**Background**

Owners of classic sailing and motor yachts steer by a magnetic compass in front of the wheel. They need a ship's binnacle: a stand on the deck that carries the steering compass under a glazed hood and holds the correctors for the boat's own magnetism. It must look traditional, in bright metal, and work without electricity. Reading at night is not asked for.

**Goals**

- Let a helmsman read the heading to 2°, with his eye 1.6 m above the deck and 1 m behind the compass.
- Keep the compass within 2° of level while the boat heels or pitches 30°.
- Correct up to 20° of deviation, from permanent and induced magnetism, and the error that comes with heel. An adjuster does this once a season, with the compass in place.
- Let the hood come off without tools.

**Constraints**

- 100 a year. Works cost up to EUR 3,000 each; tooling up to EUR 25,000 in all.
- At most 850 mm high, 650 mm wide and 380 mm fore and aft.
- At most 36 kg, ready for use.
- The deck pad takes six M6 countersunk screws, equally spaced on a 316 mm circle, one of them 10° to port of dead aft.
- Crew will catch hold of it at sea: 300 N in any direction, at the top or at the outermost point.
- Slamming shocks of 3 g.
- Salt spray, sun, and -25 to +55 °C.
- Apart from the correctors and the compass's own magnets, nothing in it may disturb the compass.

The designer's answer:

**What the sea asks of it**

Two loads govern. A 300 N pull at the top, 756 mm up, puts 300 × 0.756 = 227 Nm into the deck screws. A 300 N pull on the outermost corrector bends its arm. Slamming at 3 g loads the compass suspension. The compass needs free swing, damping and room for its liquid to expand.

**Choices that set the layout**

| Question | Chosen | Alternative | Why the alternative loses |
|---|---|---|---|
| Metal | Brass | Austenitic stainless steel | It can turn magnetic when rolled or spun, and does not soft solder as easily |
| Stand | Rolled drum, 280 mm across, 1.5 mm wall | Cast drum, 4 mm wall | 9.0 kg instead of 3.4 kg takes the whole over 36 kg |
| Compass | Liquid-filled, card on a float | Dry card | Nothing damps its swing, and its full weight wears the pivot |
| Glazing | Six flat panes | One moulded dome | Needs its own glass mould out of a small tooling budget |
| Way to the magnets | Doorway in the stand | Lift the compass out | The adjuster must watch the card while he sets them |

The stand, chamber and hood stack on one axis. The doorway faces forward, away from the helmsman. It is 56° wide and 250 mm high, under a cover with two thumb screws.

**Keeping the card level**

The outer gimbal axis lies fore and aft, so the lubber pointer stays in the keel's plane. Bowl and ring turn all the way round on their axes. The bezel's corner sweeps √(94² + 30.2²) = 98.7 mm inside a ring of 100 mm radius, which leaves 1.3 mm.

The filled bowl is estimated at 7.4 kg, with its centre of mass 25 mm below the axes. At a friction of 0.15 on 3 mm radius journals it rests 0.15 × 3 / 25 = 0.018 rad, or 1.0°, from level. Most of this righting moment comes from a ballast weight under the bowl.

The gimbal ring is phosphor bronze, 20 × 8 mm. Its bending moment is 73 N × 104 mm / 4 = 1.9 Nm per g, which gives 4.4 MPa at a pin hole and 13 MPa at 3 g. The thickness also gives the M10 × 1 pins over 6 mm of thread. The pins are set to 0.1 mm end play and locked by nuts. Rubber cushions round the outer bushes take up vibration.

**Card and liquid**

The card is 140 mm across, with ticks every 2°, about 2.4 mm apart at the edge. The lubber pointer ends 2 mm from it in the same plane, so there is little parallax. The float is trimmed to leave about 10 g on a sapphire jewel. A pip on the hub stands 1.1 mm below the glass, so the 3 mm deep jewel cup cannot jump off its point.

From -25 to +55 °C, 0.78 litres of alcohol and water grow by about 0.78 × 0.0009 × 80 = 0.056 litres. Over a diaphragm 124 mm across that is 4.7 mm on average and roughly twice that in the middle. The room below it is 16 mm deep.

**Correctors inside and out**

Two 77 mm cast iron spheres answer the boat's induced magnetism. Their centres lie 2 mm from the height of the card's needles, and each slides 55 mm along a slotted arm. The worst 300 N pull at a sphere's outermost point has a lever of √(93.5² + 41²) = 102 mm to the slot's inner end, so the arm carries 31 Nm there. Its section beside the slot is 50.9 × 9 mm in all, so the stress is 45 MPa.

In the stand, two carriers slide on a square tube, one with its magnets fore and aft, the other athwartships. The square keeps their direction. A fifth magnet hangs upright in the tube on a chain, for the heeling error.

**A hood that lifts off but stays on**

The hood's band stands on a bead of the chamber. Three spring catches close under the bead, then a 6.5° turn brings three studs under the lands of bayonet slots. Only the catches' drag stops it turning back, so it could come off in the hands of crew and let them fall: it needs a lock released by hand. Thumb screws would need no tool either, but can be lost each time the hood comes off. Air enters by three holes in the chamber and leaves by twelve vents under the cap.

**Materials and processes at 100 a year**

Sand patterns, spinning mandrels and laser cutting keep tooling low; pressing or die casting would not repay its dies.

| Pieces | Material | Process | What it asks of the shape |
|---|---|---|---|
| Pedestal, cover, band, neck | Brass C260 | Laser cut, rolled | One thickness, openings cut flat |
| Chamber, lip, cap, float shells | Brass C260 | Spun | Round corners; split mandrel where a shape closes in |
| Base and pedestal rings, brackets, bowl, weight | Brass CC754S | Sand cast, machined | Draft, fillets, stock on seats |
| Spheres | Cast iron | Sand cast, faced, tapped, painted | A foot to feed and seat |
| Middle flange, sill, crown, bezel, keepers, cross bar | Brass C260 | Cut from sheet or plate | Flat blanks; the crown's skirts are folded |
| Beads | Brass C260 | Round-edged bar, rolled | One section, open at the doorway |
| Glazing bars and strips | Brass C360 | Sawn from drawn section | One section along the length |
| Collar, gimbal bearings, carriers, hub, pivot, lubber pointer, heeling plug | Brass C360 | Turned or milled from bar | Tool access, thread reliefs |
| Corrector tube | Brass C260 | Sawn, engraved, slit | Square section |
| Gimbal ring, pins, catches, gibs | Phosphor bronze | Rolled, turned or formed | Pin holes clear of the seam |
| Card | Nickel silver | Engraved, cut, folded | Fingers hold the needles |
| Pane seals; gaskets, diaphragm, cushions | EPDM | Moulded; cut from sheet | Controlled squeeze |

Bought in are the glass, jewel, pivot point, alnico magnets, plastic bushes, chain, dowels and brass screws. The hood's panes, now float glass, must be toughened, or a hand that breaks one is cut.

**Heat first, glass last**

1. Solder the pedestal into its two rings, with the beads round it, then lower in the corrector tube with its carriers.
2. Solder the chamber into the flange. Dowel and solder the gimbal bearings inside it. Screw the flange down and the brackets on.
3. Close the bowl over the card, fill it, pin it in the ring and hang it; set the pins and fit the keepers.
4. Bolt on the spheres.
5. Braze the hood's studs, bars, collar and crown, then soft solder the rest. Polish, then glaze.
6. Fit the hood and the cover.

**Check against the brief**

| Target | Verdict |
|---|---|
| 850 × 650 × 380 mm | Met: 756 high, 573 wide, 344 fore and aft |
| 36 kg | Met: about 32 kg, filled |
| Deck pad | Met: six M6 countersunk holes, equally spaced on the 316 mm circle, one of them 10° to port of dead aft |
| Read to 2° | Not met yet. The sight line crosses the glass 128 mm above the sill, but a glazing bar stands 3° from dead aft and may make the helmsman move his head. The engraved ticks have no colour fill, and the card has no figures. The bars must go 27° round, to put a pane aft, and the card needs figures and black-filled ticks; reading is then to be tested |
| Level within 2° at 30° | Not met yet: free swing on both axes, and 1.0° worked out for the bowl in its ring; the outer axis also carries the 0.9 kg ring and, when the boat pitches, an end load on bush flanges of 4.7 mm mean radius, so it may rest 0.15 × 8.3 × (3 cos 30° + 4.7 sin 30°) / (7.4 × 25 × cos 30°) = 0.038 rad, or 2.2°, from level; with the bowl's 1.0° across it, √(2.2² + 1²) = 2.4°. Journals and bushes of 4 mm, not 6 mm, with flanges in proportion, take off about a third and leave about 1.6°, to be tested |
| 20° of deviation, and heeling error | Missed if more than a few degrees are induced: the carriers are estimated to reach over 45°, the spheres only a few degrees of the induced part. Does the buyer need more? Larger spheres must then be hollow: a solid pair of 110 mm weighs 10 kg, not 3.4 kg, and brings the binnacle to about 39 kg. The heeling magnet is estimated to give 2.5 to 47 µT at the card. The rest is to be tested by swinging a boat, upright and heeled |
| Set with compass in place | Met, through the doorway and at the outside arms |
| Hood off without tools | Met as drawn: turn 6.5° and lift. The lock it needs is not in the model yet, and must also release by hand |
| 300 N pull | Not met until the hood is locked; the rest is to be tested. The arm is at 45 MPa and each deck screw sees up to 480 N; the 1.5 mm chamber wall at the bracket screws and the hood's studs need a pull test |
| 3 g | To be tested: ring at 13 MPa, rubber cushions unproven |
| -25 to +55 °C | To be tested, diaphragm and seals |
| Salt spray and sun | Not shown: salt water can draw zinc from the brass and rust the spheres where their paint is broken, so both need a salt spray test. Sun through the panes heats the bowl above the air, so its heat test must go beyond 55 °C |
| No disturbance | To be tested: brass near the card is ordered free of iron and tried with a needle |
| Cost and tooling | Not costed: pieces and tooling must be quoted against EUR 3,000 and EUR 25,000 before release; flat glass, sand patterns and rolled sheet help |

I accept two weak spots. Cast iron can keep some magnetism, so each sphere is tried by turning it near a compass. The stiff gimbal ring weighs 0.9 kg. A third I do not accept: the chamber's air holes, and the 8.5 mm hole through band and chamber, are open to driven spray. The air holes need a baffle inside, and the other a plug in the band.

I have not yet drawn the changes named above into the model that follows, and hold its release for them and for the buyer's answer on larger spheres.

design.py (build123d, millimetres) builds the pieces and their assembly, and ends with product, the parts list, where each made piece names the folder of its shop programs. Its other words: bodies: what moves as one, the first standing still; joins: how the copies of a body hold; joints: a tree, each at 0 in the pose drawn; after: joints that move first; holds_by: the pair that keeps a setting, or hand, or load; cables: drawn only; order: each copy with the way it comes from, and how far; show: about six seconds of the product at work; comes_out: pulls right out; bends: pressed aside as the other moves; in_place: wound, tied or threaded where it sits; yearly: how many are made in a year; spec: the ratings, loads, sizes and flows of such a product; turn: leaves its place by turning. Part 1 of 2:

FILE: design.py
"""Brass skylight binnacle: pedestal, compass chamber, glazed hood, gimballed liquid compass and correctors."""
from functools import cache
from math import atan, cos, degrees, radians, sin, tan

from build123d import *

# Rows are (radius, height, corner radius). Turns are degrees from aft; the bow is toward +y.

UP = (Align.CENTER, Align.CENTER, Align.MIN)
DOWN = (Align.CENTER, Align.CENTER, Align.MAX)
FLIP = Rot(180, 0, 0)
GAP = 0.1  # a side, so that a seat draws its solder through; a drum's seat is cut to suit its measured girth
SHEET, RELIEF = 1.5, 1.5  # most brass sheet; the groove at a thread's end
CLEAR = {2.5: 2.9, 4: 4.5, 5: 5.5, 6: 6.6}  # clearance holes
PITCH = {2.5: 0.45, 4: 0.7, 5: 0.8, 6: 1, 8: 1.25, 10: 1}
DOWEL_D, DOWEL_L, DOWEL_HOLE, DOWEL_DEPTH = 3, 6, 3.1, 4.5  # brass dowels place what is soldered

# Base ring, pedestal and middle flange
PEDESTAL_R, PEDESTAL_H, PEDESTAL_BEADS = 140, 342, (119, 230)
BEAD_R, BEAD_T, BEAD_W, BEAD_ROUND, BEAD_ARC = PEDESTAL_R + GAP, 3.5, 6, 1.7, 286
BASE_R, BASE_BORE_R, BASE_T = 172, 118, 6
RING_R, RING_BORE_R, RING_T = 164, 135, 6
DRAIN_W, DRAIN_H = 6, 2  # under the base ring, forward
SOCKET_R, SOCKET_H, SOCKET_ROUND, EDGE_ROUND = 145, 13, 4, 3
HOLES, DECK_R, DECK_TURN, SINK_D = 6, 158, -10, 13.5  # the deck face takes M6 countersunk screws
FLANGE_R, FLANGE_T, FLANGE_SCREW_R = 170, 6, 156
RING_Z = BASE_T + PEDESTAL_H + RING_T
FLANGE_Z = RING_Z + FLANGE_T
HATCH_ARC, HATCH_H, HATCH_ROUND, HATCH_Z = 56, 250, 12, sum(PEDESTAL_BEADS) / 2  # doorway to the correctors, on the forward side
COVER_ARC, COVER_H, COVER_T, COVER_ROUND, COVER_SCREWS = 72, 270, 1, 8, (148, 212)  # its cover, and the turns of the two screws

# Chamber; heights from its lower edge, but the peep hole's from the floor
CHAMBER_R, CHAMBER_H, CHAMBER_BEADS, CHAMBER_BEAD = 138.5, 130, (15, 97), (4.5, 5)  # bead: height, inside radius
CHAMBER_RIM_R = 133.5  # its top edge is rounded in, and leads the hood on
VENT_D, VENT_Z, VENT_STEP = 6, 82, 5.2
PEEP_D, PEEP_Z, PEEP_TURN = 8.5, 473, 31.5  # the hole through band and chamber
BEAD_MARKS = (0, 43.5)  # the keel line, and the index for the band's marks

# Brackets and spheres; heights from the top of the arm
ARM_Z, ARM_T, ARM_W, TRACK_X = 425, 9, 52, 169
FOOT_W, FOOT_T, FOOT_TOP, FOOT_BOTTOM, FOOT_BACK = 72, 6, 16, -48, 131
RIB_T, DRAFT, CAST_ROUND = 9, 1, 2
RIB = [(140, -45, 0), (149, -45, 2), (153, -26, 45), (165, -12, 3), (165, 5, 3), (156, 7, 8), (150, 13, 3), (140, 13, 0)]
SPHERE_D, SPHERE_X, SPHERE_TRAVEL, SPHERE_UP, SPHERE_FOOT_D = 77, 248, 55, 36.5, 46
BOLT, BOLT_L, BOLT_DEPTH, WASHER_T, SLOT_W = 8, 25, 20, 1.6, 8.5
MOUNT_TURN, MOUNT_Z, MOUNT_TAP = 5.5, ARM_Z - ARM_T / 2, 14  # two screws from inside

# Hood
HOOD_TURN, SIDES = 3, 6
BAND_R, BAND_T, BAND_Z, BAND_H, BAND_LINES, LINE_W, LINE_DEPTH = 142, 2.5, 457, 29, (6.5, 23.5), 0.3, 0.3
BAND_MARKS, MARK_L = (50, 61.5), 6  # with the first over the index, the hood lifts off
LIP_T, LIP_H = 1, 14.5
LIP = [(135, 0, 0), (145, 0, 5), (149, 9.5, 10), (156, LIP_H, 4), (161, LIP_H, 0)]
SILL_R, SILL_CORNER_R = 160, 142  # the flat ring that bars and panes stand on
LIP_Z = BAND_Z + BAND_H + LIP_T
SILL_Z, CROWN_Z = LIP_Z + LIP_H + SHEET, 690  # their top faces
CATCH_TURN, CATCHES, CATCH_W, CATCH_T, CATCH_Z = 27, 3, 15, 0.8, 457.5
CATCH_LOOP_R, CATCH_NOSE_R = 4, 1.8
CATCH = [(0, 0), (0, 12), (14.6, 12), (0, -10.8), (1.7, -13.2)]  # outer face: out from the band, up from the catch's foot
STUD_D, STUD_L, STUD_HOLE, STUD_Z = 4, 8, 4.1, 462  # bayonet stud inside the band, behind each catch
BAYONET = BAND_MARKS[0] - BEAD_MARKS[1]  # the hood's turn
BAYONET_W, BAYONET_D, BAYONET_R = 5, 22, 141.5  # the slot for a stud in the chamber, as a keyseat cutter leaves it
LEAN, CORNER_R = 26, 151  # the bars' slope; where two pane seats meet on the sill
BAR_R, BAR_CREST, BAR_LAND, BAR_TAP = 8.5, 5.5, 1.8, 4.6
BAR_FOOT_R, BAR_HEAD_R, DOWEL_OUT = 152, 63, 2  # a dowel at each end
STRIP_W, STRIP_RIB, STRIP_BACK, STRIP_FROM, STRIP_TO, STRIP_SCREWS = 12, 2.4, 10, 5, 195, range(15, 180, 82)
PANE_T, PANE_FROM, PANE_TO, PANE_INSET = 3, 3, 200, 6  # along the slope, from the sill
SEAL_T, SEAL_LAP, SQUEEZE, END_SQUEEZE = 1.5, 3, 0.3, 0.5  # channel of 40 Shore rubber round each pane, pressed between sill and crown
SKIRT_L, SKIRT_ARCH, SKIRT_GAP, THROAT_R, COLLAR_THROAT_R = 22, 4, 0.5, 44, 41
NECK_R, NECK_T, NECK_SEAT, NECK_H, NECK_VENTS, NECK_VENT_D, NECK_VENT_Z = 59.5, 1, 9, 32, 12, 4, 26
COLLAR_H = 14
COLLAR = [(69, 0, 2), (69, 5.5, 5), (63, 10.5, 0), (62, 10.5, 0), (62, COLLAR_H, 1)]
CAP_T, CAP_Z = 1, 755
CAP = [(0, 0, 0), (15, 0, 40), (27, 8, 3), (50, 16, 55), (72, 34, 4), (66, 37.5, 0)]  # inside, down from the top

# Gimbals and compass
AXIS_Z = 470  # the card's needles hang within 10 of the spheres' centres
GIMBAL_R, GIMBAL_T, GIMBAL_H, PIN_D, PLAY = 100, 8, 20, 6, 0.05  # the whole compass passes through the ring
PIN_M, PIN_HEAD, PIN_HEAD_H, PIN_HEAD_R = 10, 12, 4, 115  # all four pins are screwed to 0.1 of end play, and locked by a nut
NUT_SEAT_R = GIMBAL_R + GIMBAL_T - 0.6  # a flat on the ring under each lock nut
TRUNNION_THREAD, PIN_THREAD, PIN_NECK_D, JOURNAL = 14.5, 18, 8.5, 6
BUSH_D, BUSH_L, BUSH_FLANGE_D, BUSH_FLANGE_T = 8, 6, 12, 1  # self-lubricating, in H7 seats
CUSHION_D, CUSHION_BORE, CUSHION_T = 17, 7.8, 8  # rubber round each outer bush damps the ship's vibration
BEARING_X, BEARING_W, BEARING_BOTTOM, SEAT_D, SEAT_MOUTH, SEAT_LEAD = 121, 40, -27, 16, 22, 5
BEARING_BACK, BEARING_TOP, BEARING_DOWEL_Z = CHAMBER_R - SHEET - 0.02, SEAT_D / 2, -4
BEARING_DOWEL_L, BEARING_DOWEL_DEPTH = 8, 8.5
WALL_DOWEL_SEAT, BEARING_DOWEL_SEAT = DOWEL_D + 0.03, DOWEL_D - 0.02  # both reamed: a dowel slips through the chamber's wall and is pressed into the bearing
BUSH_R = PIN_HEAD_R + PIN_HEAD_H + PLAY + BUSH_FLANGE_T  # where an outer bush meets its cushion
KEEPER_T, KEEPER_W, KEEPER_X, KEEPER_Y, KEEPER_TAP = 2, 12, 126, 15, 10
BOWL_R, BOWL_WALL, BELT_R, BELT_BOTTOM, RIM_R, RIM_BOTTOM, FLOOR, FLOOR_T = 77, 4, 86, -9, 92, 14, -24, 6
GLASS_R, GLASS_T, GLASS_SEAT, REBATE_R, RUBBER_T, RUBBER_GAP = 82.5, 4, 20, 83, 2, 1.6
RIM = GLASS_SEAT + GLASS_T + 2 * RUBBER_GAP
BEZEL_T, BEZEL_SCREWS, BEZEL_SCREW_R, BOWL_TAP = 3, 8, 87.5, 9
# Filling, port up, sags the diaphragm 7; it then sags 2 at -30 C and 13 at +65 C, where the liquid is at 0.05 bar
ROOM_R, ROOM_H, ROOM_DEPTH, DIAPHRAGM_R = 62, 4, 16, 68  # its room above and below
PASSAGE_D, PASSAGE_R = 6, 59  # two, in line with the filler: liquid enters by one and air leaves by the other
BOWL_BOTTOM = FLOOR - FLOOR_T - ROOM_H - RUBBER_GAP
WEIGHT_R, WEIGHT_H, WEIGHT_FLANGE, WEIGHT_SCREWS, WEIGHT_SCREW_R, WEIGHT_TAP = 45, 51, 6, 6, 74, 7.2
WEIGHT_VENTS, WEIGHT_VENT_D, WEIGHT_VENT_R = 3, 4, 56  # near the rim, where the diaphragm cannot cover them
SPOT_R, SPOT_D, BUSH_SEAT = 85.5, 14, 5.5  # filled with 0.78 litres of alcohol and water, 2 to 1, which is not drawn
PIVOT_D, PIVOT_HEX, PIVOT_HEX_H, PIVOT_TOP = 3.5, 8, 3, -4
POINT_D, POINT_L, POINT_HOLE, POINT_R, POINT_ANGLE = 1.5, 8, 1.6, 0.15, 40
CARD_R, CARD_T, TICKS, TICK_L = 70, 0.6, 180, (4, 7, 12, 24)  # ticks at 2, 10, 30 and 90 degrees
LUBBER_HOLE, LUBBER_HEAD_D, LUBBER_HEAD_H, LUBBER_TIP, LUBBER_GAP = 3, 5, 1.5, 0.5, 2  # a pointer in the card's plane, 0.4 degrees wide
SPOKE_W, CARD_BOSS_R, FINGER_W, FINGER_Y, FINGER_H = 5, 8, 9, 22, 14  # four fingers of the card hold its needles north and south
NEEDLE_X, NEEDLE_Z, NEEDLE_HOLE = 14, -10, 5.1
FLOAT_R, FLOAT_H, FLOAT_T, FLOAT_RIM_R = 40, 15, 0.4, 44
HUB_D, HUB_BORE, HUB_TOP, HUB_PIP_D, HUB_WAIST_D, HUB_WAIST, HUB_FOOT_D, HUB_FOOT_T = 11.9, 10.4, 20.5, 4, 5, (4, 14), 20, 2
JEWEL_D, JEWEL_H, JEWEL_CUP, JEWEL_HOLE, CUP_R, CUP_ANGLE = 5, 5, 3, 5.1, 0.3, 70  # trimmed with solder, the card bears with 10 grams, and 3.5 at -30 C
FLOAT = [(HUB_D / 2 + PLAY, 0, 0), (FLOAT_R, 0, 9), (FLOAT_R, FLOAT_H, 1.4), (FLOAT_RIM_R, FLOAT_H, 0)]
FLOAT_Z = FLOAT_H + CARD_T / 2

CROSS_X, CROSS_W, CROSS_END_W, CROSS_T, CROSS_SCREW_X = 131, 62, 20, 6, 124
TUBE_W, TUBE_WALL, TUBE_L, FLOOR_PIN_Z = 20, 2, 312, 10  # square, so the carriers keep to the ship's axes
SCALE, SCALE_L, SCALE_LONG = range(25, 301, 5), (5, 9), 25  # ticks on its forward face
CLAW_W, CLAW_H = 1.5, 8  # takes one link of the chain on edge, and the next bears on the wall
CARRIER_L, CARRIER_W, CARRIER_H, CARRIER_PLAY, CARRIER_RELIEF, CARRIER_Z = 52, 40, 22, 0.3, 6, (90, 130)
GIB_T, GIB_W, GIB_ROOM, GIB_FLAT, GIB_HOOK, GIB_LIFT, GIB_R = 0.3, 18, 2.7, 6, 3, 0.8, 1
GIB_FREE = 5  # degrees: it presses with 18 N, and holds the carrier while its screw is slack
MAGNET_D, MAGNET_L, MAGNET_X, MAGNET_HOLE = 5, 50, 18, 5.2  # one or two in a carrier correct 3 to over 45 degrees
PLUG_D, PLUG_L, PLUG_SOCKET, HEEL_Z = 15.6, 30, 22, 180  # 2.5 to 47 microtesla at the card; drawn out by its chain to turn the magnet over
CHAIN_D, CHAIN_Y, CHAIN_HOLE, CHAIN_DEPTH = 4, 5.2, 3, 6  # the chain's last link is soldered into the plug
THUMB_L, COVER_SCREW_L, MAGNET_SCREW_L, SET_L = 12, 10, 8, 5

TILT = degrees(atan(tan(radians(LEAN)) * cos(radians(30))))  # of a pane
FALL = degrees(atan(tan(radians(30)) * cos(radians(LEAN))))  # of a pane from its bar's face
SPLAY = degrees(atan(sin(radians(TILT)) * tan(radians(30))))  # of a pane's sides
GLAZING = PANE_T + 2 * (SEAL_T - SQUEEZE)
SKIRT_TOP = (CROWN_Z - 2 * SHEET - SILL_Z + SHEET * sin(radians(TILT))) / cos(radians(TILT))  # along the slope
PANE_PLACE = Pos(0, -CORNER_R * cos(radians(30)), 0) * Rot(90 - TILT, 0, 0)
GLASS_PLACE = PANE_PLACE * Pos(0, 0, -GLAZING / 2)
BAR_PLACE = Pos(0, -CORNER_R, 0) * Rot(-LEAN, 0, 0)
BAR_DOWELS = [Pos(0, -BAR_FOOT_R, 0) * FLIP, Pos(0, -BAR_HEAD_R, CROWN_Z - SILL_Z)]  # z points out of the bar
CATCH_TURNS = [CATCH_TURN + 360 * k / CATCHES for k in range(CATCHES)]


def outline(rows, close=False):
    """The line through the rows, with its corners rounded."""
    return FilletPolyline([row[:2] for row in rows], radius=[row[2] for row in (rows if close else rows[1:-1])], close=close)


def turned(rows):
    """A solid of revolution."""
    with BuildPart() as solid:
        with BuildSketch(Plane.XZ):
            with BuildLine():
                outline(rows, close=True)
            make_face()
        revolve()
    return solid.part


def spun(rows, thickness):
    """A round shell whose inner face follows the rows."""
    with BuildPart() as shell:
        with BuildSketch(Plane.XZ):
            with BuildLine():
                outline(rows)
                offset(amount=thickness, side=Side.RIGHT)
            make_face()
        revolve()
    return shell.part


def beaded(radius, height, places, bead):
    """Rows of a spun drum's inside, from the rim that is turned in at one end, over its beads."""
    r, (high, crest), flank = radius - SHEET, bead, radians(50)
    apex = high + crest / cos(flank) - crest
    crests = [row for z in places for row in ((r, z - apex / tan(flank), 2 * SHEET), (r + apex, z, crest), (r, z + apex / tan(flank), 2 * SHEET))]
    return [(CHAMBER_RIM_R, SHEET, 0), (r, SHEET, 2 * SHEET), *crests, (r, height, 0)]


def radial(turn, z, radius):
    """A place on a round wall, turn degrees from aft, with its z axis pointing out."""
    return Rot(0, 0, turn) * Pos(0, -radius, z) * Rot(90, 0, 0)


def window(turn, arc, low, high, corner):
    """A slice across the pedestal's wall, arc degrees wide about that turn."""
    with BuildPart() as patch:
        with BuildSketch(Plane.XZ.rotated((0, 0, turn - 90 - arc / 2))), Locations((PEDESTAL_R, low)):
            Rectangle(20, high - low, align=(Align.CENTER, Align.MIN))
        revolve(revolution_arc=arc)
        fillet(patch.edges().filter_by(GeomType.LINE).filter_by(Plane.XY), corner)
    return patch.part


@cache
def tapped(d, depth):
    """A blind tapped hole under z = 0, drilled two pitches deeper."""
    with BuildPart() as hole:
        Cylinder(d / 2, depth, align=DOWN)
        Cylinder((d - PITCH[d]) / 2, depth + 2 * PITCH[d], align=DOWN)
    return hole.part


def socket_ring(outer, bore, thick):
    """Rows of a flange with a beaded socket for the pedestal."""
    seat, top = PEDESTAL_R + GAP, thick + SOCKET_H
    return [(bore, 0, 0), (outer, 0, 0), (outer, thick, EDGE_ROUND), (SOCKET_R, thick, EDGE_ROUND), (SOCKET_R, top, SOCKET_ROUND),
            (seat, top, 0), (seat, thick, 0), (bore, thick, 0)]


def make_base_ring():
    with BuildPart() as ring:
        add(turned(socket_ring(BASE_R, BASE_BORE_R, BASE_T)))
        with Locations((0, 0, BASE_T)):
            with PolarLocations(DECK_R, HOLES, DECK_TURN - 90):
                CounterSinkHole(CLEAR[6] / 2, SINK_D / 2, counter_sink_angle=90)
            with PolarLocations(CROSS_SCREW_X, 2):
                Hole(5 / 2)
        Box(DRAIN_W, 2 * BASE_R, DRAIN_H, align=(Align.CENTER, Align.MIN, Align.MIN), mode=Mode.SUBTRACT)
    return ring.part


HATCH = (180, HATCH_ARC, HATCH_Z - HATCH_H / 2, HATCH_Z + HATCH_H / 2, HATCH_ROUND)
COVER = (180, COVER_ARC, HATCH_Z - COVER_H / 2, HATCH_Z + COVER_H / 2, COVER_ROUND)
COVER_SEATS = [radial(turn, HATCH_Z, PEDESTAL_R) for turn in COVER_SCREWS]


def make_pedestal():
    with BuildPart() as pedestal:
        add(disc(PEDESTAL_R, PEDESTAL_H, PEDESTAL_R - SHEET))
        add(window(*HATCH), mode=Mode.SUBTRACT)
        with Locations(COVER_SEATS):
            Hole(CLEAR[5] / 2, 2 * SHEET)
    return pedestal.part


def make_bead():
    with BuildPart() as bead:
        with BuildSketch(Plane.XZ), Locations((BEAD_R + BEAD_T / 2, 0)):
            RectangleRounded(BEAD_T, BEAD_W, BEAD_ROUND)
        revolve(revolution_arc=BEAD_ARC)
    return bead.part


def make_cover():
    with BuildPart() as cover:
        add(disc(PEDESTAL_R + COVER_T, PEDESTAL_H, PEDESTAL_R))
        add(window(*COVER), mode=Mode.INTERSECT)
        with Locations(COVER_SEATS):
            Hole(CLEAR[5] / 2, 2 * SHEET)
    return cover.part


def make_pedestal_ring():
    with BuildPart() as ring:
        add(turned(socket_ring(RING_R, RING_BORE_R, RING_T)))
        with PolarLocations(FLANGE_SCREW_R, HOLES, 30):
            Hole(6 / 2)
    return ring.part


def make_flange():
    bore = CHAMBER_R + GAP
    with BuildPart() as flange:
        add(turned([(bore, 0, 0), (FLANGE_R, 0, 0), (FLANGE_R, FLANGE_T, EDGE_ROUND), (bore, FLANGE_T, 0)]))
        with Locations((0, 0, FLANGE_T)), PolarLocations(FLANGE_SCREW_R, HOLES, 30):
            CounterSinkHole(CLEAR[6] / 2, SINK_D / 2, counter_sink_angle=90)
    return flange.part


CHAMBER = beaded(CHAMBER_R, CHAMBER_H, [CHAMBER_H - z for z in CHAMBER_BEADS[::-1]], CHAMBER_BEAD)  # from the top down
MOUNTS = [radial(90 + k * MOUNT_TURN, 0, CHAMBER_R) for k in (-1, 1)]  # on the starboard side
CHAMBER_HOLES = [*[(k * VENT_STEP, VENT_Z, VENT_D) for k in (-1, 0, 1)], (PEEP_TURN, PEEP_Z - RING_Z, PEEP_D),
                 *[(side + k * MOUNT_TURN, MOUNT_Z - RING_Z, CLEAR[5]) for side in (-90, 90) for k in (-1, 1)]]
WALL_DOWELS = [radial(end + k * MOUNT_TURN, AXIS_Z + BEARING_DOWEL_Z - RING_Z, CHAMBER_R) for end in (0, 180) for k in (-1, 1)]
SLOT_Z = STUD_Z - RING_Z - BAYONET_W / 2
SLOTS = [Rot(0, 0, turn - BAYONET / 2) * Pos(0, -BAYONET_R, SLOT_Z) for turn in CATCH_TURNS]
MOUTHS = [Rot(0, 0, turn - BAYONET) * Pos(0, -CHAMBER_R, SLOT_Z) for turn in CATCH_TURNS]


def make_chamber():
    with BuildPart() as chamber:
        with Locations(Pos(0, 0, CHAMBER_H) * FLIP):
            add(spun(CHAMBER, SHEET))
        with Locations(SLOTS):
            Cylinder(BAYONET_D / 2, BAYONET_W, align=UP, mode=Mode.SUBTRACT)
        with Locations(MOUTHS):
            Box(BAYONET_W, BAYONET_D, CHAMBER_H, align=UP, mode=Mode.SUBTRACT)
        for turn, z, d in CHAMBER_HOLES:
            with Locations(radial(turn, z, CHAMBER_R)):
                Hole(d / 2, 2 * SHEET)
        with Locations(WALL_DOWELS):
            Hole(WALL_DOWEL_SEAT / 2, 2 * SHEET)
        with Locations([radial(turn, CHAMBER_BEADS[1], CHAMBER_R + CHAMBER_BEAD[0]) for turn in BEAD_MARKS]):
            Cylinder(LINE_W / 2, MARK_L, rotation=(90, 0, 0), mode=Mode.SUBTRACT)
    return chamber.part


def bracket_casting():
    """Foot, arm and ribs as cast, drafted from the plane of the ribs."""
    face, back = CHAMBER_R + FOOT_T, FOOT_BACK
    with BuildPart() as casting:
        with BuildSketch(Plane.XZ):
            Polygon((back, FOOT_BOTTOM), (face + 1, FOOT_BOTTOM), (face + 1, FOOT_TOP), (back, FOOT_TOP), align=None)
        extrude(amount=FOOT_W / 2, both=True, taper=DRAFT)
        Cylinder(face, 2 * FOOT_W, mode=Mode.INTERSECT)
        with BuildPart():
            with BuildSketch(Plane.XZ):
                with Locations((back + 2, -ARM_T / 2)):
                    Rectangle(SPHERE_X, ARM_T + FOOT_W * tan(radians(DRAFT)), align=(Align.MIN, Align.CENTER))
            extrude(amount=FOOT_W / 2, both=True, taper=DRAFT)
            with BuildSketch():
                add(arm_plan())
            extrude(amount=2 * ARM_T, both=True, mode=Mode.INTERSECT)
        with BuildSketch(Plane.XZ):
            with BuildLine():
                outline(RIB, close=True)
            make_face()
        extrude(amount=RIB_T / 2, both=True, taper=DRAFT)
        fillet(hollows(casting.part), CAST_ROUND)
    return casting.part

def arm_plan():
    """The arm narrows from the foot's width to its round end."""
    with BuildSketch() as plan:
        with BuildLine():
            Polyline((SPHERE_X, ARM_W / 2), (CHAMBER_R + FOOT_T, FOOT_W / 2 - CAST_ROUND - 1), (0, FOOT_W / 2 - CAST_ROUND - 1), (0, 0))
            RadiusArc((SPHERE_X, ARM_W / 2), (SPHERE_X + ARM_W / 2, 0), ARM_W / 2)
            mirror(about=Plane.XZ)
        make_face()
    return plan.sketch


def hollows(part):
    """The sharp inside corners of a solid."""
    def hollow(edge):
        a, b = [face.normal_at(edge @ 0.5) for face in part.faces() if edge in face.edges()]
        return a.dot(b) < 0.9 and part.is_inside(edge @ 0.5 + (a - b) * 0.1)
    return part.edges().filter_by(hollow)


def make_bracket():
    with BuildPart() as bracket:
        add(bracket_casting())
        Cylinder(CHAMBER_R, 2 * FOOT_W, mode=Mode.SUBTRACT)
        with Locations((TRACK_X, 0, ARM_T / 2), (TRACK_X, 0, -1.5 * ARM_T)):
            Box(SPHERE_X, FOOT_W, ARM_T, align=(Align.MIN, Align.CENTER, Align.CENTER), mode=Mode.SUBTRACT)
        with BuildSketch():
            SlotCenterPoint((SPHERE_X - SPHERE_TRAVEL / 2, 0), (SPHERE_X, 0), SLOT_W)
        extrude(amount=-ARM_T, mode=Mode.SUBTRACT)
        with Locations([Pos(0, 0, -ARM_T / 2) * place * FLIP * Pos(0, 0, SHEET) for place in MOUNTS]):
            add(tapped(5, MOUNT_TAP), mode=Mode.SUBTRACT)
    return bracket.part


def sphere_casting(stock=0):
    """The ball on its drafted foot."""
    foot = SPHERE_FOOT_D / 2
    with BuildPart() as ball:
        with BuildSketch(Plane.XZ) as section:
            with Locations((0, SPHERE_UP)):
                Circle(SPHERE_D / 2)
            Polygon((0, -stock), (foot - stock * tan(radians(3)), -stock), (foot + SPHERE_UP * tan(radians(3)), SPHERE_UP), (0, SPHERE_UP), align=None)
            with Locations((0, -stock)):
                Rectangle(SPHERE_D, 2 * SPHERE_D, align=(Align.MIN, Align.MIN), mode=Mode.INTERSECT)
            fillet(section.vertices().filter_by_position(Axis.Y, 1, 20), 5)
        revolve()
    return ball.part


def make_sphere():
    with BuildPart() as sphere:
        add(sphere_casting())
        add(tapped(BOLT, BOLT_DEPTH), rotation=(180, 0, 0), mode=Mode.SUBTRACT)
    return sphere.part


BAND_HOLES = [(PEEP_TURN, PEEP_Z - BAND_Z, PEEP_D), *[(turn, STUD_Z - BAND_Z, STUD_HOLE) for turn in CATCH_TURNS]]


def make_band():
    with BuildPart() as band:
        with BuildSketch(Plane.XZ):
            with Locations((BAND_R, 0)):
                Rectangle(BAND_T, BAND_H, align=(Align.MAX, Align.MIN))
            with Locations([(BAND_R, z) for z in BAND_LINES]):
                Rectangle(2 * LINE_DEPTH, LINE_W, mode=Mode.SUBTRACT)
        revolve()
        with Locations([radial(turn, MARK_L / 2, BAND_R) for turn in BAND_MARKS]):
            Box(LINE_W, MARK_L, 2 * LINE_DEPTH, mode=Mode.SUBTRACT)
        for turn, z, d in BAND_HOLES:
            with Locations(radial(turn, z, BAND_R)):
                Hole(d / 2, 2 * BAND_T)
    return band.part


def make_lip():
    return spun(LIP, LIP_T)


def make_sill():
    with BuildPart() as sill:
        with BuildSketch():
            Circle(SILL_R)
            RegularPolygon(SILL_CORNER_R, SIDES, rotation=30, mode=Mode.SUBTRACT)
            with PolarLocations(BAR_FOOT_R, SIDES, 30):
                Circle(DOWEL_HOLE / 2, mode=Mode.SUBTRACT)
        extrude(amount=-SHEET)
    return sill.part


def make_catch():
    with BuildPart() as catch:
        with BuildSketch(Plane.XZ):
            with BuildLine():
                FilletPolyline(CATCH, radius=[CATCH_LOOP_R + CATCH_T, CATCH_LOOP_R + CATCH_T, CATCH_NOSE_R])
                offset(amount=CATCH_T, side=Side.RIGHT)
            make_face()
        extrude(amount=CATCH_W / 2, both=True)
    return catch.part


def bar_section():
    """Round outside, with a seat for each pane; y points into the hood."""
    with BuildSketch() as section:
        with Locations((0, BAR_R - BAR_CREST)):
            Circle(BAR_R)
        land, far = BAR_LAND / tan(radians(FALL)), 3 * BAR_R
        Polygon((-land, BAR_LAND), (land, BAR_LAND), (far, far * tan(radians(FALL))), (-far, far * tan(radians(FALL))), align=None, mode=Mode.SUBTRACT)
    return section.sketch


BAR_L = (CROWN_Z - SILL_Z) / cos(radians(LEAN))
BAR_EDGE = bar_section().vertices().sort_by(Axis.X)[-1].X / cos(radians(FALL))  # how far a bar reaches from the hood's corner, along a pane's face


def make_bar():
    with BuildPart() as bar:
        with BuildSketch():
            add(bar_section())
        extrude(amount=BAR_L + BAR_R, both=True)
        mitre = (0, -sin(radians(LEAN)), cos(radians(LEAN)))
        split(bisect_by=Plane((0, 0, 0), z_dir=mitre))
        split(bisect_by=Plane((0, 0, BAR_L), z_dir=mitre), keep=Keep.BOTTOM)
        with Locations([Pos(0, BAR_LAND, z) * Rot(-90, 0, 0) for z in STRIP_SCREWS]):
            add(tapped(2.5, BAR_TAP), mode=Mode.SUBTRACT)
        with Locations([BAR_PLACE.inverse() * place for place in BAR_DOWELS]):
            Hole(DOWEL_HOLE / 2, DOWEL_DEPTH)
    return bar.part


def strip_section():
    """A rib that seats on the bar, two faces that press on the panes, and a rounded back."""
    ridge, slope, half, rib = GLAZING / cos(radians(FALL)), tan(radians(FALL)), STRIP_W / 2, STRIP_RIB / 2
    with BuildSketch() as section:
        with BuildLine():
            FilletPolyline((0, BAR_LAND), (rib, BAR_LAND), (rib, ridge + rib * slope), (half, ridge + half * slope), (half - 1, STRIP_BACK), (0, STRIP_BACK), radius=[0, 0, 0, 3])
            mirror(about=Plane.YZ)
        make_face()
    return section.sketch


def make_strip():
    with BuildPart() as strip:
        with BuildSketch(Plane.XY.offset(STRIP_FROM)):
            add(strip_section())
        extrude(amount=STRIP_TO - STRIP_FROM)
        with Locations([Pos(0, STRIP_BACK, z) * Rot(-90, 0, 0) for z in STRIP_SCREWS]):
            Hole(CLEAR[2.5] / 2)
    return strip.part


def half_width(slope, inset):
    """Half the width of one side of the hood, so far up its slope, less an inset from each corner."""
    return CORNER_R / 2 - slope * tan(radians(SPLAY)) - inset / cos(radians(SPLAY))


def pane_outline(grow=0, ends=0):
    low, high, inset = PANE_FROM - grow - ends, PANE_TO + grow + ends, PANE_INSET - grow
    return [(-half_width(low, inset), low), (half_width(low, inset), low), (half_width(high, inset), high), (-half_width(high, inset), high)]


def make_pane():
    with BuildPart() as pane:
        with BuildSketch():
            Polygon(*pane_outline(), align=None)
        extrude(amount=PANE_T / 2, both=True)
    return pane.part


def make_pane_seal():
    with BuildPart() as seal:
        with BuildSketch():
            Polygon(*pane_outline(SEAL_T, 2 * PANE_T), align=None)
            Polygon(*pane_outline(-SEAL_LAP), align=None, mode=Mode.SUBTRACT)
        extrude(amount=PANE_T / 2 + SEAL_T, both=True)
        sill = Plane(GLASS_PLACE.inverse())
        split(bisect_by=sill.offset(-END_SQUEEZE))
        split(bisect_by=sill.offset(CROWN_Z - SHEET - SILL_Z + END_SQUEEZE), keep=Keep.BOTTOM)
        add(make_pane(), mode=Mode.SUBTRACT)
    return seal.part


SKIRT_ROOT, SKIRT_HEM = (half_width(SKIRT_TOP - down, BAR_EDGE + SKIRT_GAP) for down in (0, SKIRT_L))
CROWN_FLAT = CORNER_R * cos(radians(30)) - SKIRT_TOP * sin(radians(TILT)) - SHEET * cos(radians(TILT))  # where the bends begin


def make_crown():
    """A plate with six arched skirts folded down between the bars; its origin is on the sill."""
    with BuildPart() as skirt:
        with BuildSketch(Plane(PANE_PLACE)):
            with BuildLine():
                hem = SKIRT_TOP - SKIRT_L
                Polyline((SKIRT_HEM, hem), (SKIRT_ROOT, SKIRT_TOP), (-SKIRT_ROOT, SKIRT_TOP), (-SKIRT_HEM, hem))
                ThreePointArc((-SKIRT_HEM, hem), (0, hem + SKIRT_ARCH), (SKIRT_HEM, hem))
            make_face()
        extrude(amount=SHEET, dir=Plane(PANE_PLACE).z_dir)
        with BuildSketch(Plane.XZ.offset(CROWN_FLAT)):
            with Locations((0, CROWN_Z - SILL_Z - SHEET / 2)):
                Rectangle(2 * SKIRT_ROOT, SHEET)
        revolve(axis=Axis((0, -CROWN_FLAT, CROWN_Z - SILL_Z - 2 * SHEET), (1, 0, 0)), revolution_arc=90 - TILT)
    with BuildPart() as crown:
        with BuildSketch(Plane.XY.offset(CROWN_Z - SILL_Z)):
            Polygon(*[Vector(x, -CROWN_FLAT).rotate(Axis.Z, 60 * k) for k in range(SIDES) for x in (-SKIRT_ROOT, SKIRT_ROOT)], align=None)
            Circle(THROAT_R, mode=Mode.SUBTRACT)
        extrude(amount=-SHEET)
        with PolarLocations(0, SIDES):
            add(skirt.part)
    return crown.part


COLLAR_BORE = [(NECK_R + GAP, COLLAR_H, 0), (NECK_R + GAP, NECK_SEAT, 0), (NECK_R - 2, NECK_SEAT, 0), (NECK_R - 6, 2, 2),
               (COLLAR_THROAT_R, 1, 0), (COLLAR_THROAT_R, -SHEET, 0)]
COLLAR_SPIGOT = [(THROAT_R - GAP, -SHEET, 0), (THROAT_R - GAP, 0, 0)]  # centres the crown


def make_collar():
    with BuildPart() as collar:
        add(turned(COLLAR_BORE + COLLAR_SPIGOT + COLLAR))
        with PolarLocations(BAR_HEAD_R, SIDES, 30):
            Hole(DOWEL_HOLE / 2, DOWEL_L / 2)
    return collar.part


def make_neck():
    with BuildPart() as neck:
        with BuildSketch():
            Circle(NECK_R)
            Circle(NECK_R - NECK_T, mode=Mode.SUBTRACT)
        extrude(amount=NECK_H)
        with Locations([radial(360 * (k + 0.5) / NECK_VENTS, NECK_VENT_Z, NECK_R) for k in range(NECK_VENTS)]):
            Hole(NECK_VENT_D / 2, 2 * NECK_T)
    return neck.part


def make_cap():
    return spun(CAP, CAP_T)


SEAT = [(-SEAT_MOUTH / 2, BEARING_TOP, 0), (-SEAT_D / 2, BEARING_TOP - SEAT_LEAD, 0), (-SEAT_D / 2, 0, 0)]
BEARING_DOWELS = [Pos(0, 0, BEARING_DOWEL_Z) * place for place in MOUNTS]


def make_bearing():
    with BuildPart() as bearing:
        with BuildSketch(Plane.XY.offset(BEARING_TOP)):
            Circle(BEARING_BACK)
            with Locations((BEARING_X, 0)):
                Rectangle(CHAMBER_R, BEARING_W, align=(Align.MIN, Align.CENTER), mode=Mode.INTERSECT)
        extrude(amount=BEARING_BOTTOM - BEARING_TOP)
        with BuildSketch(Plane.YZ.offset(BUSH_R + CUSHION_T)):  # the cushion drops into a flared seat
            Polygon(*[(y, z) for y, z, _ in SEAT], *[(-y, z) for y, z, _ in SEAT[::-1]], align=None)
            Circle(SEAT_D / 2)
        extrude(amount=-CUSHION_T, mode=Mode.SUBTRACT)
        with Locations(BEARING_DOWELS):
            Hole(BEARING_DOWEL_SEAT / 2, BEARING_DOWEL_DEPTH)
        with Locations([(KEEPER_X, y, BEARING_TOP) for y in (-KEEPER_Y, KEEPER_Y)]):
            add(tapped(4, KEEPER_TAP), mode=Mode.SUBTRACT)
    return bearing.part


def make_cushion():
    return disc(CUSHION_D / 2, CUSHION_T, CUSHION_BORE / 2)


def make_keeper():
    with BuildPart() as keeper:
        with BuildSketch():
            SlotCenterToCenter(2 * KEEPER_Y, KEEPER_W, rotation=90)
            with GridLocations(0, 2 * KEEPER_Y, 1, 2):
                Circle(CLEAR[4] / 2, mode=Mode.SUBTRACT)
        extrude(amount=KEEPER_T)
    return keeper.part


def make_gimbal_ring():
    with BuildPart() as ring:
        with BuildSketch():
            Circle(GIMBAL_R + GIMBAL_T)
            Circle(GIMBAL_R, mode=Mode.SUBTRACT)
            Rectangle(2 * NUT_SEAT_R, 2 * NUT_SEAT_R, mode=Mode.INTERSECT)
        extrude(amount=GIMBAL_H / 2, both=True)
        with Locations([radial(turn, 0, GIMBAL_R) for turn in range(0, 360, 90)]):
            Hole(PIN_M / 2, 2 * GIMBAL_T)
    return ring.part


JOURNAL_R = PIN_D / 2 - 0.025
PIN_SHOULDER = SPOT_R + BUSH_FLANGE_T + PLAY - PIN_HEAD_R
TRUNNION_END = [(JOURNAL_R - 0.5, PIN_HEAD_H + JOURNAL + 0.5, 0), (JOURNAL_R, PIN_HEAD_H + JOURNAL, 0), (JOURNAL_R, PIN_HEAD_H, 0)]
PIN_END = [(JOURNAL_R - 0.5, PIN_SHOULDER - JOURNAL - 0.5, 0), (JOURNAL_R, PIN_SHOULDER - JOURNAL, 0), (JOURNAL_R, PIN_SHOULDER, 0),
           (PIN_NECK_D / 2, PIN_SHOULDER, 0), (PIN_NECK_D / 2, -PIN_THREAD, 0)]


def gimbal_pin(thread, end):
    """A hexagon with a thread under it, and a turned end."""
    with BuildPart() as pin:
        with BuildSketch():
            RegularPolygon(PIN_HEAD / 2, 6, major_radius=False)
        extrude(amount=PIN_HEAD_H)
        add(stud(PIN_M, thread))
        add(turned([(0, end[0][1], 0), *end, (0, end[-1][1], 0)]))
    return pin.part


def make_trunnion():
    return gimbal_pin(TRUNNION_THREAD, TRUNNION_END)


def make_bowl_pin():
    return gimbal_pin(PIN_THREAD, PIN_END)


def stud(d, length):
    """A threaded end under a shoulder at z = 0, with its relief and chamfer."""
    deep = 0.7 * PITCH[d]
    root = d / 2 - deep
    return turned([(0, 0, 0), (0, -length, 0), (root, -length, 0), (d / 2, deep - length, 0), (d / 2, -RELIEF, 0), (root, -RELIEF, 0), (root, 0, 0)])


BOWL_OUTSIDE = [(BOWL_R + BOWL_WALL, BOWL_BOTTOM, 0), (BOWL_R + BOWL_WALL, BELT_BOTTOM, 3), (BELT_R, BELT_BOTTOM, 1), (BELT_R, RIM_BOTTOM, 2),
                (RIM_R, RIM_BOTTOM, 1), (RIM_R, RIM, 0)]
BOWL_INSIDE = [(REBATE_R, RIM, 0), (REBATE_R, GLASS_SEAT, 0), (BOWL_R, GLASS_SEAT, 0), (BOWL_R, FLOOR, 3), (0, FLOOR, 0)]
BOWL_UNDER = [(DIAPHRAGM_R, BOWL_BOTTOM, 0), (DIAPHRAGM_R, BOWL_BOTTOM + RUBBER_GAP, 0), (ROOM_R, BOWL_BOTTOM + RUBBER_GAP, 1),
              (ROOM_R, FLOOR - FLOOR_T, 2), (0, FLOOR - FLOOR_T, 0)]


def make_bowl():
    with BuildPart() as bowl:
        add(turned(BOWL_UNDER[::-1] + BOWL_OUTSIDE + BOWL_INSIDE))
        with Locations((0, 0, RIM)), PolarLocations(BEZEL_SCREW_R, BEZEL_SCREWS, 180 / BEZEL_SCREWS):
            add(tapped(4, BOWL_TAP), mode=Mode.SUBTRACT)
        with Locations((0, 0, BOWL_BOTTOM)), PolarLocations(WEIGHT_SCREW_R, WEIGHT_SCREWS):
            add(tapped(4, WEIGHT_TAP), rotation=(180, 0, 0), mode=Mode.SUBTRACT)
        Hole(5 / 2)
        with PolarLocations(PASSAGE_R, 2, 90):
            Hole(PASSAGE_D / 2)
        with Locations([radial(turn, 0, SPOT_R) for turn in range(0, 360, 90)]):
            Cylinder(SPOT_D / 2, BOWL_WALL, align=UP, mode=Mode.SUBTRACT)
        with Locations(radial(90, 0, SPOT_R), radial(-90, 0, SPOT_R)):
            Hole(BUSH_D / 2, BUSH_SEAT)
            Hole(BUSH_D / 2 - 0.1, BUSH_SEAT + 0.5)
        for turn, d in ((0, 8), (180, LUBBER_HOLE)):  # filler aft, lubber line forward
            with Locations(radial(turn, 0, SPOT_R)):
                Hole(d / 2, SPOT_R - BOWL_R + 2)
    return bowl.part


def make_bezel():
    with BuildPart() as bezel:
        with BuildSketch():
            Circle(RIM_R + 2)
            Circle(BOWL_R, mode=Mode.SUBTRACT)
            with PolarLocations(BEZEL_SCREW_R, BEZEL_SCREWS, 180 / BEZEL_SCREWS):
                Circle(CLEAR[4] / 2, mode=Mode.SUBTRACT)
        extrude(amount=BEZEL_T)
    return bezel.part


def disc(radius, thickness, bore=0):
    """A flat disc or ring standing on z = 0."""
    with BuildPart() as flat:
        Cylinder(radius, thickness, align=UP)
        if bore:
            Hole(bore)
    return flat.part


def make_glass_gasket():
    return disc(REBATE_R, RUBBER_T, BOWL_R)


def make_diaphragm():
    return disc(DIAPHRAGM_R, RUBBER_T)


WEIGHT_ROOM = [(ROOM_R, 0, 0), (ROOM_R, -6, 3), (ROOM_R / 2, -ROOM_DEPTH, 20), (0, -ROOM_DEPTH, 0)]
WEIGHT_UNDER = [(0, -WEIGHT_H, 0), (WEIGHT_R, -WEIGHT_H, 4), (WEIGHT_R, -18, 5), (DIAPHRAGM_R, -10, 3), (DIAPHRAGM_R, -WEIGHT_FLANGE, 1),
                (BOWL_R + BOWL_WALL, -WEIGHT_FLANGE, 0), (BOWL_R + BOWL_WALL, 0, 0)]


def make_weight():
    with BuildPart() as weight:
        add(turned(WEIGHT_ROOM + WEIGHT_UNDER))
        with PolarLocations(WEIGHT_VENT_R, WEIGHT_VENTS, 30):
            Hole(WEIGHT_VENT_D / 2)
        with PolarLocations(WEIGHT_SCREW_R, WEIGHT_SCREWS):
            Hole(CLEAR[4] / 2)
    return weight.part


PIVOT_H = PIVOT_TOP - FLOOR
PIVOT_STEM = [(PIVOT_D / 2 - 0.3, PIVOT_H, 0), (PIVOT_D / 2, PIVOT_H - 1, 0), (PIVOT_D / 2, PIVOT_HEX_H, 1)]


def make_pivot():
    with BuildPart() as pivot:
        with BuildSketch():
            RegularPolygon(PIVOT_HEX / 2, 6, major_radius=False)
        extrude(amount=PIVOT_HEX_H)
        add(turned(PIVOT_STEM + [(PIVOT_HEX / 2 - 0.5, PIVOT_HEX_H, 0), (PIVOT_HEX / 2 - 0.5, 0, 0), (0, 0, 0), (0, PIVOT_H, 0)]))
        add(stud(5, FLOOR_T))
        with Locations((0, 0, PIVOT_H)):
            Hole(POINT_HOLE / 2, POINT_L + PIVOT_TOP)
    return pivot.part


LUBBER_L, LUBBER_R = SPOT_R - CARD_R - LUBBER_GAP, LUBBER_HOLE / 2 - PLAY
LUBBER = [(LUBBER_TIP / 2, -LUBBER_L, 0), (LUBBER_R / 2, BOWL_R - SPOT_R, 0), (LUBBER_R, BOWL_R - SPOT_R, 0), (LUBBER_R, 0, 0),
          (LUBBER_HEAD_D / 2, 0, 0), (LUBBER_HEAD_D / 2, LUBBER_HEAD_H, 0)]


def make_lubber_line():
    return turned([(0, -LUBBER_L, 0), *LUBBER, (0, LUBBER_HEAD_H, 0)])


def ticks():
    """The turn and length of each tick; north, toward +y, has an arrowhead."""
    step = 360 // TICKS
    return [(turn, TICK_L[sum(turn % every == 0 for every in (10, 30, 90))]) for turn in range(0, 360, step)]


NORTH = [(-4, CARD_R - 22), (0, CARD_R - 12), (4, CARD_R - 22)]

def card_plan(reach):
    """The ring, its spoke to the hub, and four fingers that reach in so near to the spoke."""
    with BuildSketch() as plan:
        Circle(CARD_R)
        Circle(FLOAT_R, mode=Mode.SUBTRACT)
        Rectangle(2 * FLOAT_R, SPOKE_W)
        Circle(CARD_BOSS_R)
        Circle(HUB_D / 2 + PLAY, mode=Mode.SUBTRACT)
        with GridLocations(2 * NEEDLE_X, FLOAT_R + reach, 2, 2):
            Rectangle(FINGER_W, FLOAT_R - reach)
    return plan.sketch


def make_card():
    with BuildPart() as finger:
        with BuildSketch(Plane.YZ):
            with BuildLine():
                FilletPolyline((FINGER_Y, -FINGER_H), (FINGER_Y, CARD_T), (FLOAT_R, CARD_T), radius=2 * CARD_T)
                offset(amount=CARD_T, side=Side.RIGHT)
            make_face()
        extrude(amount=FINGER_W / 2, both=True)
        with Locations(radial(180, NEEDLE_Z, FINGER_Y)):
            Hole(NEEDLE_HOLE / 2)
    with BuildPart() as card:
        extrude(card_plan(FINGER_Y + 2 * CARD_T), amount=CARD_T, dir=(0, 0, 1))
        with PolarLocations(0, 2), GridLocations(2 * NEEDLE_X, 0, 2, 1):
            add(finger.part)
        with BuildSketch(Plane.XY.offset(CARD_T)):
            for turn, length in ticks():
                with Locations(Rot(0, 0, turn) * Pos(0, CARD_R - 1 - length / 2)):
                    Rectangle(LINE_W, length)
            with BuildLine():
                Polyline(NORTH)
                offset(amount=LINE_W / 2)
            make_face()
        extrude(amount=-LINE_DEPTH, mode=Mode.SUBTRACT)
    return card.part


def make_float_shell():
    return spun(FLOAT, FLOAT_T)


HUB_SHOULDER = FLOAT_Z + FLOAT_T
HUB_BOTTOM = -HUB_SHOULDER - HUB_FOOT_T
HUB_OUTSIDE = [(0, HUB_TOP, 0), (HUB_PIP_D / 2, HUB_TOP, 1), (HUB_PIP_D / 2, HUB_SHOULDER + 0.5, 0), (HUB_D / 2, HUB_SHOULDER + 0.5, 0),
               (HUB_D / 2, -HUB_SHOULDER, 0), (HUB_FOOT_D / 2, -HUB_SHOULDER, 0), (HUB_FOOT_D / 2, HUB_BOTTOM, 0)]


def make_hub():
    with BuildPart() as hub:
        add(turned([*HUB_OUTSIDE, (HUB_BORE / 2, HUB_BOTTOM, 0), (HUB_BORE / 2, -JEWEL_CUP - 1, 0), (JEWEL_HOLE / 2, -JEWEL_CUP, 0),
                    (JEWEL_HOLE / 2, JEWEL_H - JEWEL_CUP, 0), (0, JEWEL_H - JEWEL_CUP, 0)]))
        with Locations((0, 0, HUB_WAIST[0])):
            add(disc(HUB_D, HUB_WAIST[1] - HUB_WAIST[0], HUB_WAIST_D / 2), mode=Mode.SUBTRACT)
    return hub.part


def make_cross_bar():
    with BuildPart() as bar:
        with BuildSketch():
            half = [(-CROSS_X, -CROSS_END_W / 2), (0, -CROSS_W / 2), (CROSS_X, -CROSS_END_W / 2)]
            Polygon(*half, *[(-x, -y) for x, y in half], align=None)
            Rectangle(TUBE_W + 2 * GAP, TUBE_W + 2 * GAP, mode=Mode.SUBTRACT)
            with PolarLocations(CROSS_SCREW_X, 2):
                Circle(CLEAR[5] / 2, mode=Mode.SUBTRACT)
        extrude(amount=CROSS_T)
    return bar.part


def make_tube():
    with BuildPart() as tube:
        with BuildSketch():
            Rectangle(TUBE_W, TUBE_W)
            offset(amount=-TUBE_WALL, mode=Mode.SUBTRACT)
        extrude(amount=TUBE_L)
        with BuildSketch(Plane.XZ):
            SlotCenterPoint((0, TUBE_L), (0, TUBE_L - CLAW_H), CLAW_W)
        extrude(amount=TUBE_W, mode=Mode.SUBTRACT)
        with BuildSketch(Plane.XZ.offset(TUBE_W / 2)):
            for z in SCALE:
                SlotCenterPoint((TUBE_W / 2, z), (TUBE_W / 2 - SCALE_L[z % SCALE_LONG == 0], z), 2 * LINE_W)
        extrude(amount=-0.9 * LINE_DEPTH, taper=45, mode=Mode.SUBTRACT)
        with Locations(radial(90, FLOOR_PIN_Z, 0)):
            Hole(STUD_HOLE / 2)
    return tube.part


WAY_W, WAY_L = TUBE_W + CARRIER_PLAY, TUBE_W + GIB_ROOM  # the carrier's hole
RELIEFS = (WAY_W - 2 * CARRIER_RELIEF / 3, WAY_L - 2 * CARRIER_RELIEF / 3)  # between the holes that clear its corners


def make_carrier():
    with BuildPart() as carrier:
        Box(CARRIER_L, CARRIER_W, CARRIER_H)
        with Locations((0, -GIB_ROOM / 2)):
            Box(WAY_W, WAY_L, CARRIER_H, mode=Mode.SUBTRACT)
            with GridLocations(*RELIEFS, 2, 2):
                Hole(CARRIER_RELIEF / 2)
        with Locations(Plane.XZ), GridLocations(2 * MAGNET_X, 0, 2, 1):
            Hole(MAGNET_HOLE / 2)
        with Locations(radial(0, 0, CARRIER_W / 2)):
            Hole(5 / 2, CARRIER_W / 2)
        with Locations(radial(90, 0, CARRIER_L / 2), radial(-90, 0, CARRIER_L / 2)):
            Hole(4 / 2, CARRIER_L / 2 - MAGNET_X)
    return carrier.part


GIB_END = CARRIER_H / 2 + GIB_LIFT
GIB_BOW = (GIB_ROOM - GIB_T) * (GIB_END - GIB_FLAT / 2) / (CARRIER_H / 2 - GIB_FLAT / 2)
GIB_HALF = [(0, GIB_FLAT / 2), (GIB_BOW, GIB_END), (GIB_BOW + GIB_HOOK, GIB_END)]
GIB = [*[(x, -z) for x, z in GIB_HALF[::-1]], *GIB_HALF]  # hollow face: out from the tube, and up


def make_gib():
    """A bowed spring between tube and thumb screw, hooked over the carrier."""
    with BuildPart() as gib:
        with BuildSketch(Plane.XZ):
            with BuildLine():
                FilletPolyline(GIB, radius=GIB_R)
                offset(amount=GIB_T, side=Side.LEFT)
            make_face()
        extrude(amount=GIB_W / 2, both=True)
    return gib.part


def make_heeling_plug():
    with BuildPart() as plug:
        Cylinder(PLUG_D / 2, PLUG_L, align=DOWN)
        chamfer(plug.edges().filter_by(GeomType.CIRCLE), 0.5)
        Hole(MAGNET_HOLE / 2, PLUG_SOCKET)
        with Locations((0, CHAIN_Y)):
            Hole(CHAIN_HOLE / 2, CHAIN_DEPTH)
        with Locations(radial(0, -PLUG_SOCKET / 2, PLUG_D / 2)):
            Hole(4 / 2, PLUG_D / 2)
    return plug.part


# Bought parts
def make_screw(d, length, head_d, head_h, drive, crown=0.4):
    """A round-headed screw with a hexagon socket."""
    with BuildPart() as screw:
        Cylinder(head_d / 2, head_h, align=UP)
        fillet(screw.edges().sort_by(Axis.Z)[-1], crown)
        Cylinder(d / 2, length, align=DOWN)
        with BuildSketch(Plane.XY.offset(head_h)):
            RegularPolygon(drive / 2, 6, major_radius=False)
        extrude(amount=-0.55 * head_h, mode=Mode.SUBTRACT)
    return screw.part


def make_flange_screw():
    with BuildPart() as screw:
        Cone(3, 6.72, 3.72, align=DOWN)
        Cylinder(3, FLANGE_T + RING_T, align=DOWN)
        with BuildSketch():
            RegularPolygon(2, 6, major_radius=False)
        extrude(amount=-2.5, mode=Mode.SUBTRACT)
    return screw.part


def make_bolt():
    with BuildPart() as bolt:
        with BuildSketch():
            RegularPolygon(6.5, 6, major_radius=False)
        extrude(amount=5.3)
        Cone(15.7, 6.5, 5.3, align=UP, mode=Mode.INTERSECT)
        Cylinder(BOLT / 2, BOLT_L, align=DOWN)
    return bolt.part


def make_nut(d, flats, height):
    with BuildPart() as nut:
        with BuildSketch():
            RegularPolygon(flats / 2, 6, major_radius=False)
            Circle(d / 2, mode=Mode.SUBTRACT)
        extrude(amount=height)
    return nut.part


def make_bush():
    with BuildPart() as bush:
        Cylinder(BUSH_D / 2, BUSH_L - BUSH_FLANGE_T, align=DOWN)
        Cylinder(BUSH_FLANGE_D / 2, BUSH_FLANGE_T, align=UP)
        Hole(PIN_D / 2)
    return bush.part


def ball_cone(radius, angle, depth):
    """A cone under z = 0 whose tip is a ball of that radius."""
    apex = radius / sin(radians(angle / 2)) - radius
    half = (apex + depth) * tan(radians(angle / 2))
    with BuildPart() as cone:
        with BuildSketch(Plane.XZ) as section:
            Polygon((0, apex), (-half, -depth), (half, -depth), align=None)
            fillet(section.vertices().sort_by(Axis.Y)[-1], radius)
            split(bisect_by=Plane.YZ)
        revolve()
    return cone.part


def make_point():
    with BuildPart() as point:
        Cylinder(POINT_D / 2, POINT_L, align=DOWN)
        add(ball_cone(POINT_R, POINT_ANGLE, POINT_L), mode=Mode.INTERSECT)
    return point.part


def make_jewel():
    with BuildPart() as jewel:
        with Locations((0, 0, -JEWEL_CUP)):
            Cylinder(JEWEL_D / 2, JEWEL_H, align=UP)
        add(ball_cone(CUP_R, CUP_ANGLE, JEWEL_CUP), mode=Mode.SUBTRACT)
    return jewel.part


def make_set_screw():
    with BuildPart() as screw:
        Cylinder(2, SET_L, align=DOWN)
        with BuildSketch():
            RegularPolygon(1, 6, major_radius=False)
        extrude(amount=-2, mode=Mode.SUBTRACT)
    return screw.part


def make_thumb_screw(d, length, head_h):
    with BuildPart() as screw:
        with Locations((0, 0, head_h)):
            Cylinder(2 * d, d / 2 + 1.5, align=DOWN)
            chamfer(screw.edges().filter_by(GeomType.CIRCLE), 0.5)
            with PolarLocations(2 * d, 8 * d):
                Box(0.6, 0.6, d, rotation=(0, 0, 45), align=DOWN, mode=Mode.SUBTRACT)
        Cylinder(d, head_h, align=UP)
        Cylinder(d / 2, length, align=DOWN)
    return screw.part


if __name__ == "__main__":
    bracket, sphere, bearing, keeper, trunnion, bowl_pin = make_bracket(), make_sphere(), make_bearing(), make_keeper(), make_trunnion(), make_bowl_pin()
    bead, bar, strip, pane, pane_seal, catch = make_bead(), make_bar(), make_strip(), make_pane(), make_pane_seal(), make_catch()
    gasket, float_shell, carrier, gib, cushion, bush = make_glass_gasket(), make_float_shell(), make_carrier(), make_gib(), make_cushion(), make_bush()
    flange_screw, bolt, washer, small_washer = make_flange_screw(), make_bolt(), disc(8, WASHER_T, 4.2), disc(5, 1, 2.65)
    thumb_screw, cover_screw, magnet_screw = make_thumb_screw(5, THUMB_L, 11.5), make_thumb_screw(5, COVER_SCREW_L, 11.5), make_thumb_screw(4, MAGNET_SCREW_L, 3.5)
    nut, lock_nut = make_nut(5, 8, 4.7), make_nut(PIN_M, 16, 5)
    cap_screw, weight_screw, bezel_screw = make_screw(5, 12, 8.5, 5, 4), make_screw(4, 12, 7, 4, 3), make_screw(4, 10, 7.6, 2.2, 2.5, 2)
    strip_screw = make_screw(2.5, 12, 4.7, 1.4, 1.5, 1.3)
    magnet, dowel, hood_stud = disc(MAGNET_D / 2, MAGNET_L), disc(DOWEL_D / 2, DOWEL_L), disc(STUD_D / 2, STUD_L)
    bearing_dowel = disc(DOWEL_D / 2, BEARING_DOWEL_L)

    sides = [Rot(0, 0, 0), Rot(0, 0, 180)]  # starboard, port
    hood = Pos(0, 0, SILL_Z) * Rot(0, 0, HOOD_TURN)
    corners = [hood * Rot(0, 0, 60 * k) for k in range(SIDES)]
    compass = Pos(0, 0, AXIS_Z)
    ends = [compass * Rot(0, 0, turn) for turn in (-90, 90)]  # aft, forward
    mounts = [side * Pos(0, 0, MOUNT_Z) * place * FLIP * Pos(0, 0, SHEET + 0.1) for side in sides for place in MOUNTS]
    carriers = [Pos(0, 0, z) * Rot(0, 0, turn) for z, turn in zip(CARRIER_Z, (180, 90))]
    heel = Pos(0, 0, HEEL_Z)
    pedestal = Pos(0, 0, BASE_T)
    sunk = (RUBBER_T - RUBBER_GAP) / 2

    assembly = Compound(children=[
        Pos(0, 0, 0) * make_base_ring(),  # Base ring-1
        pedestal * make_pedestal(),  # Pedestal-1
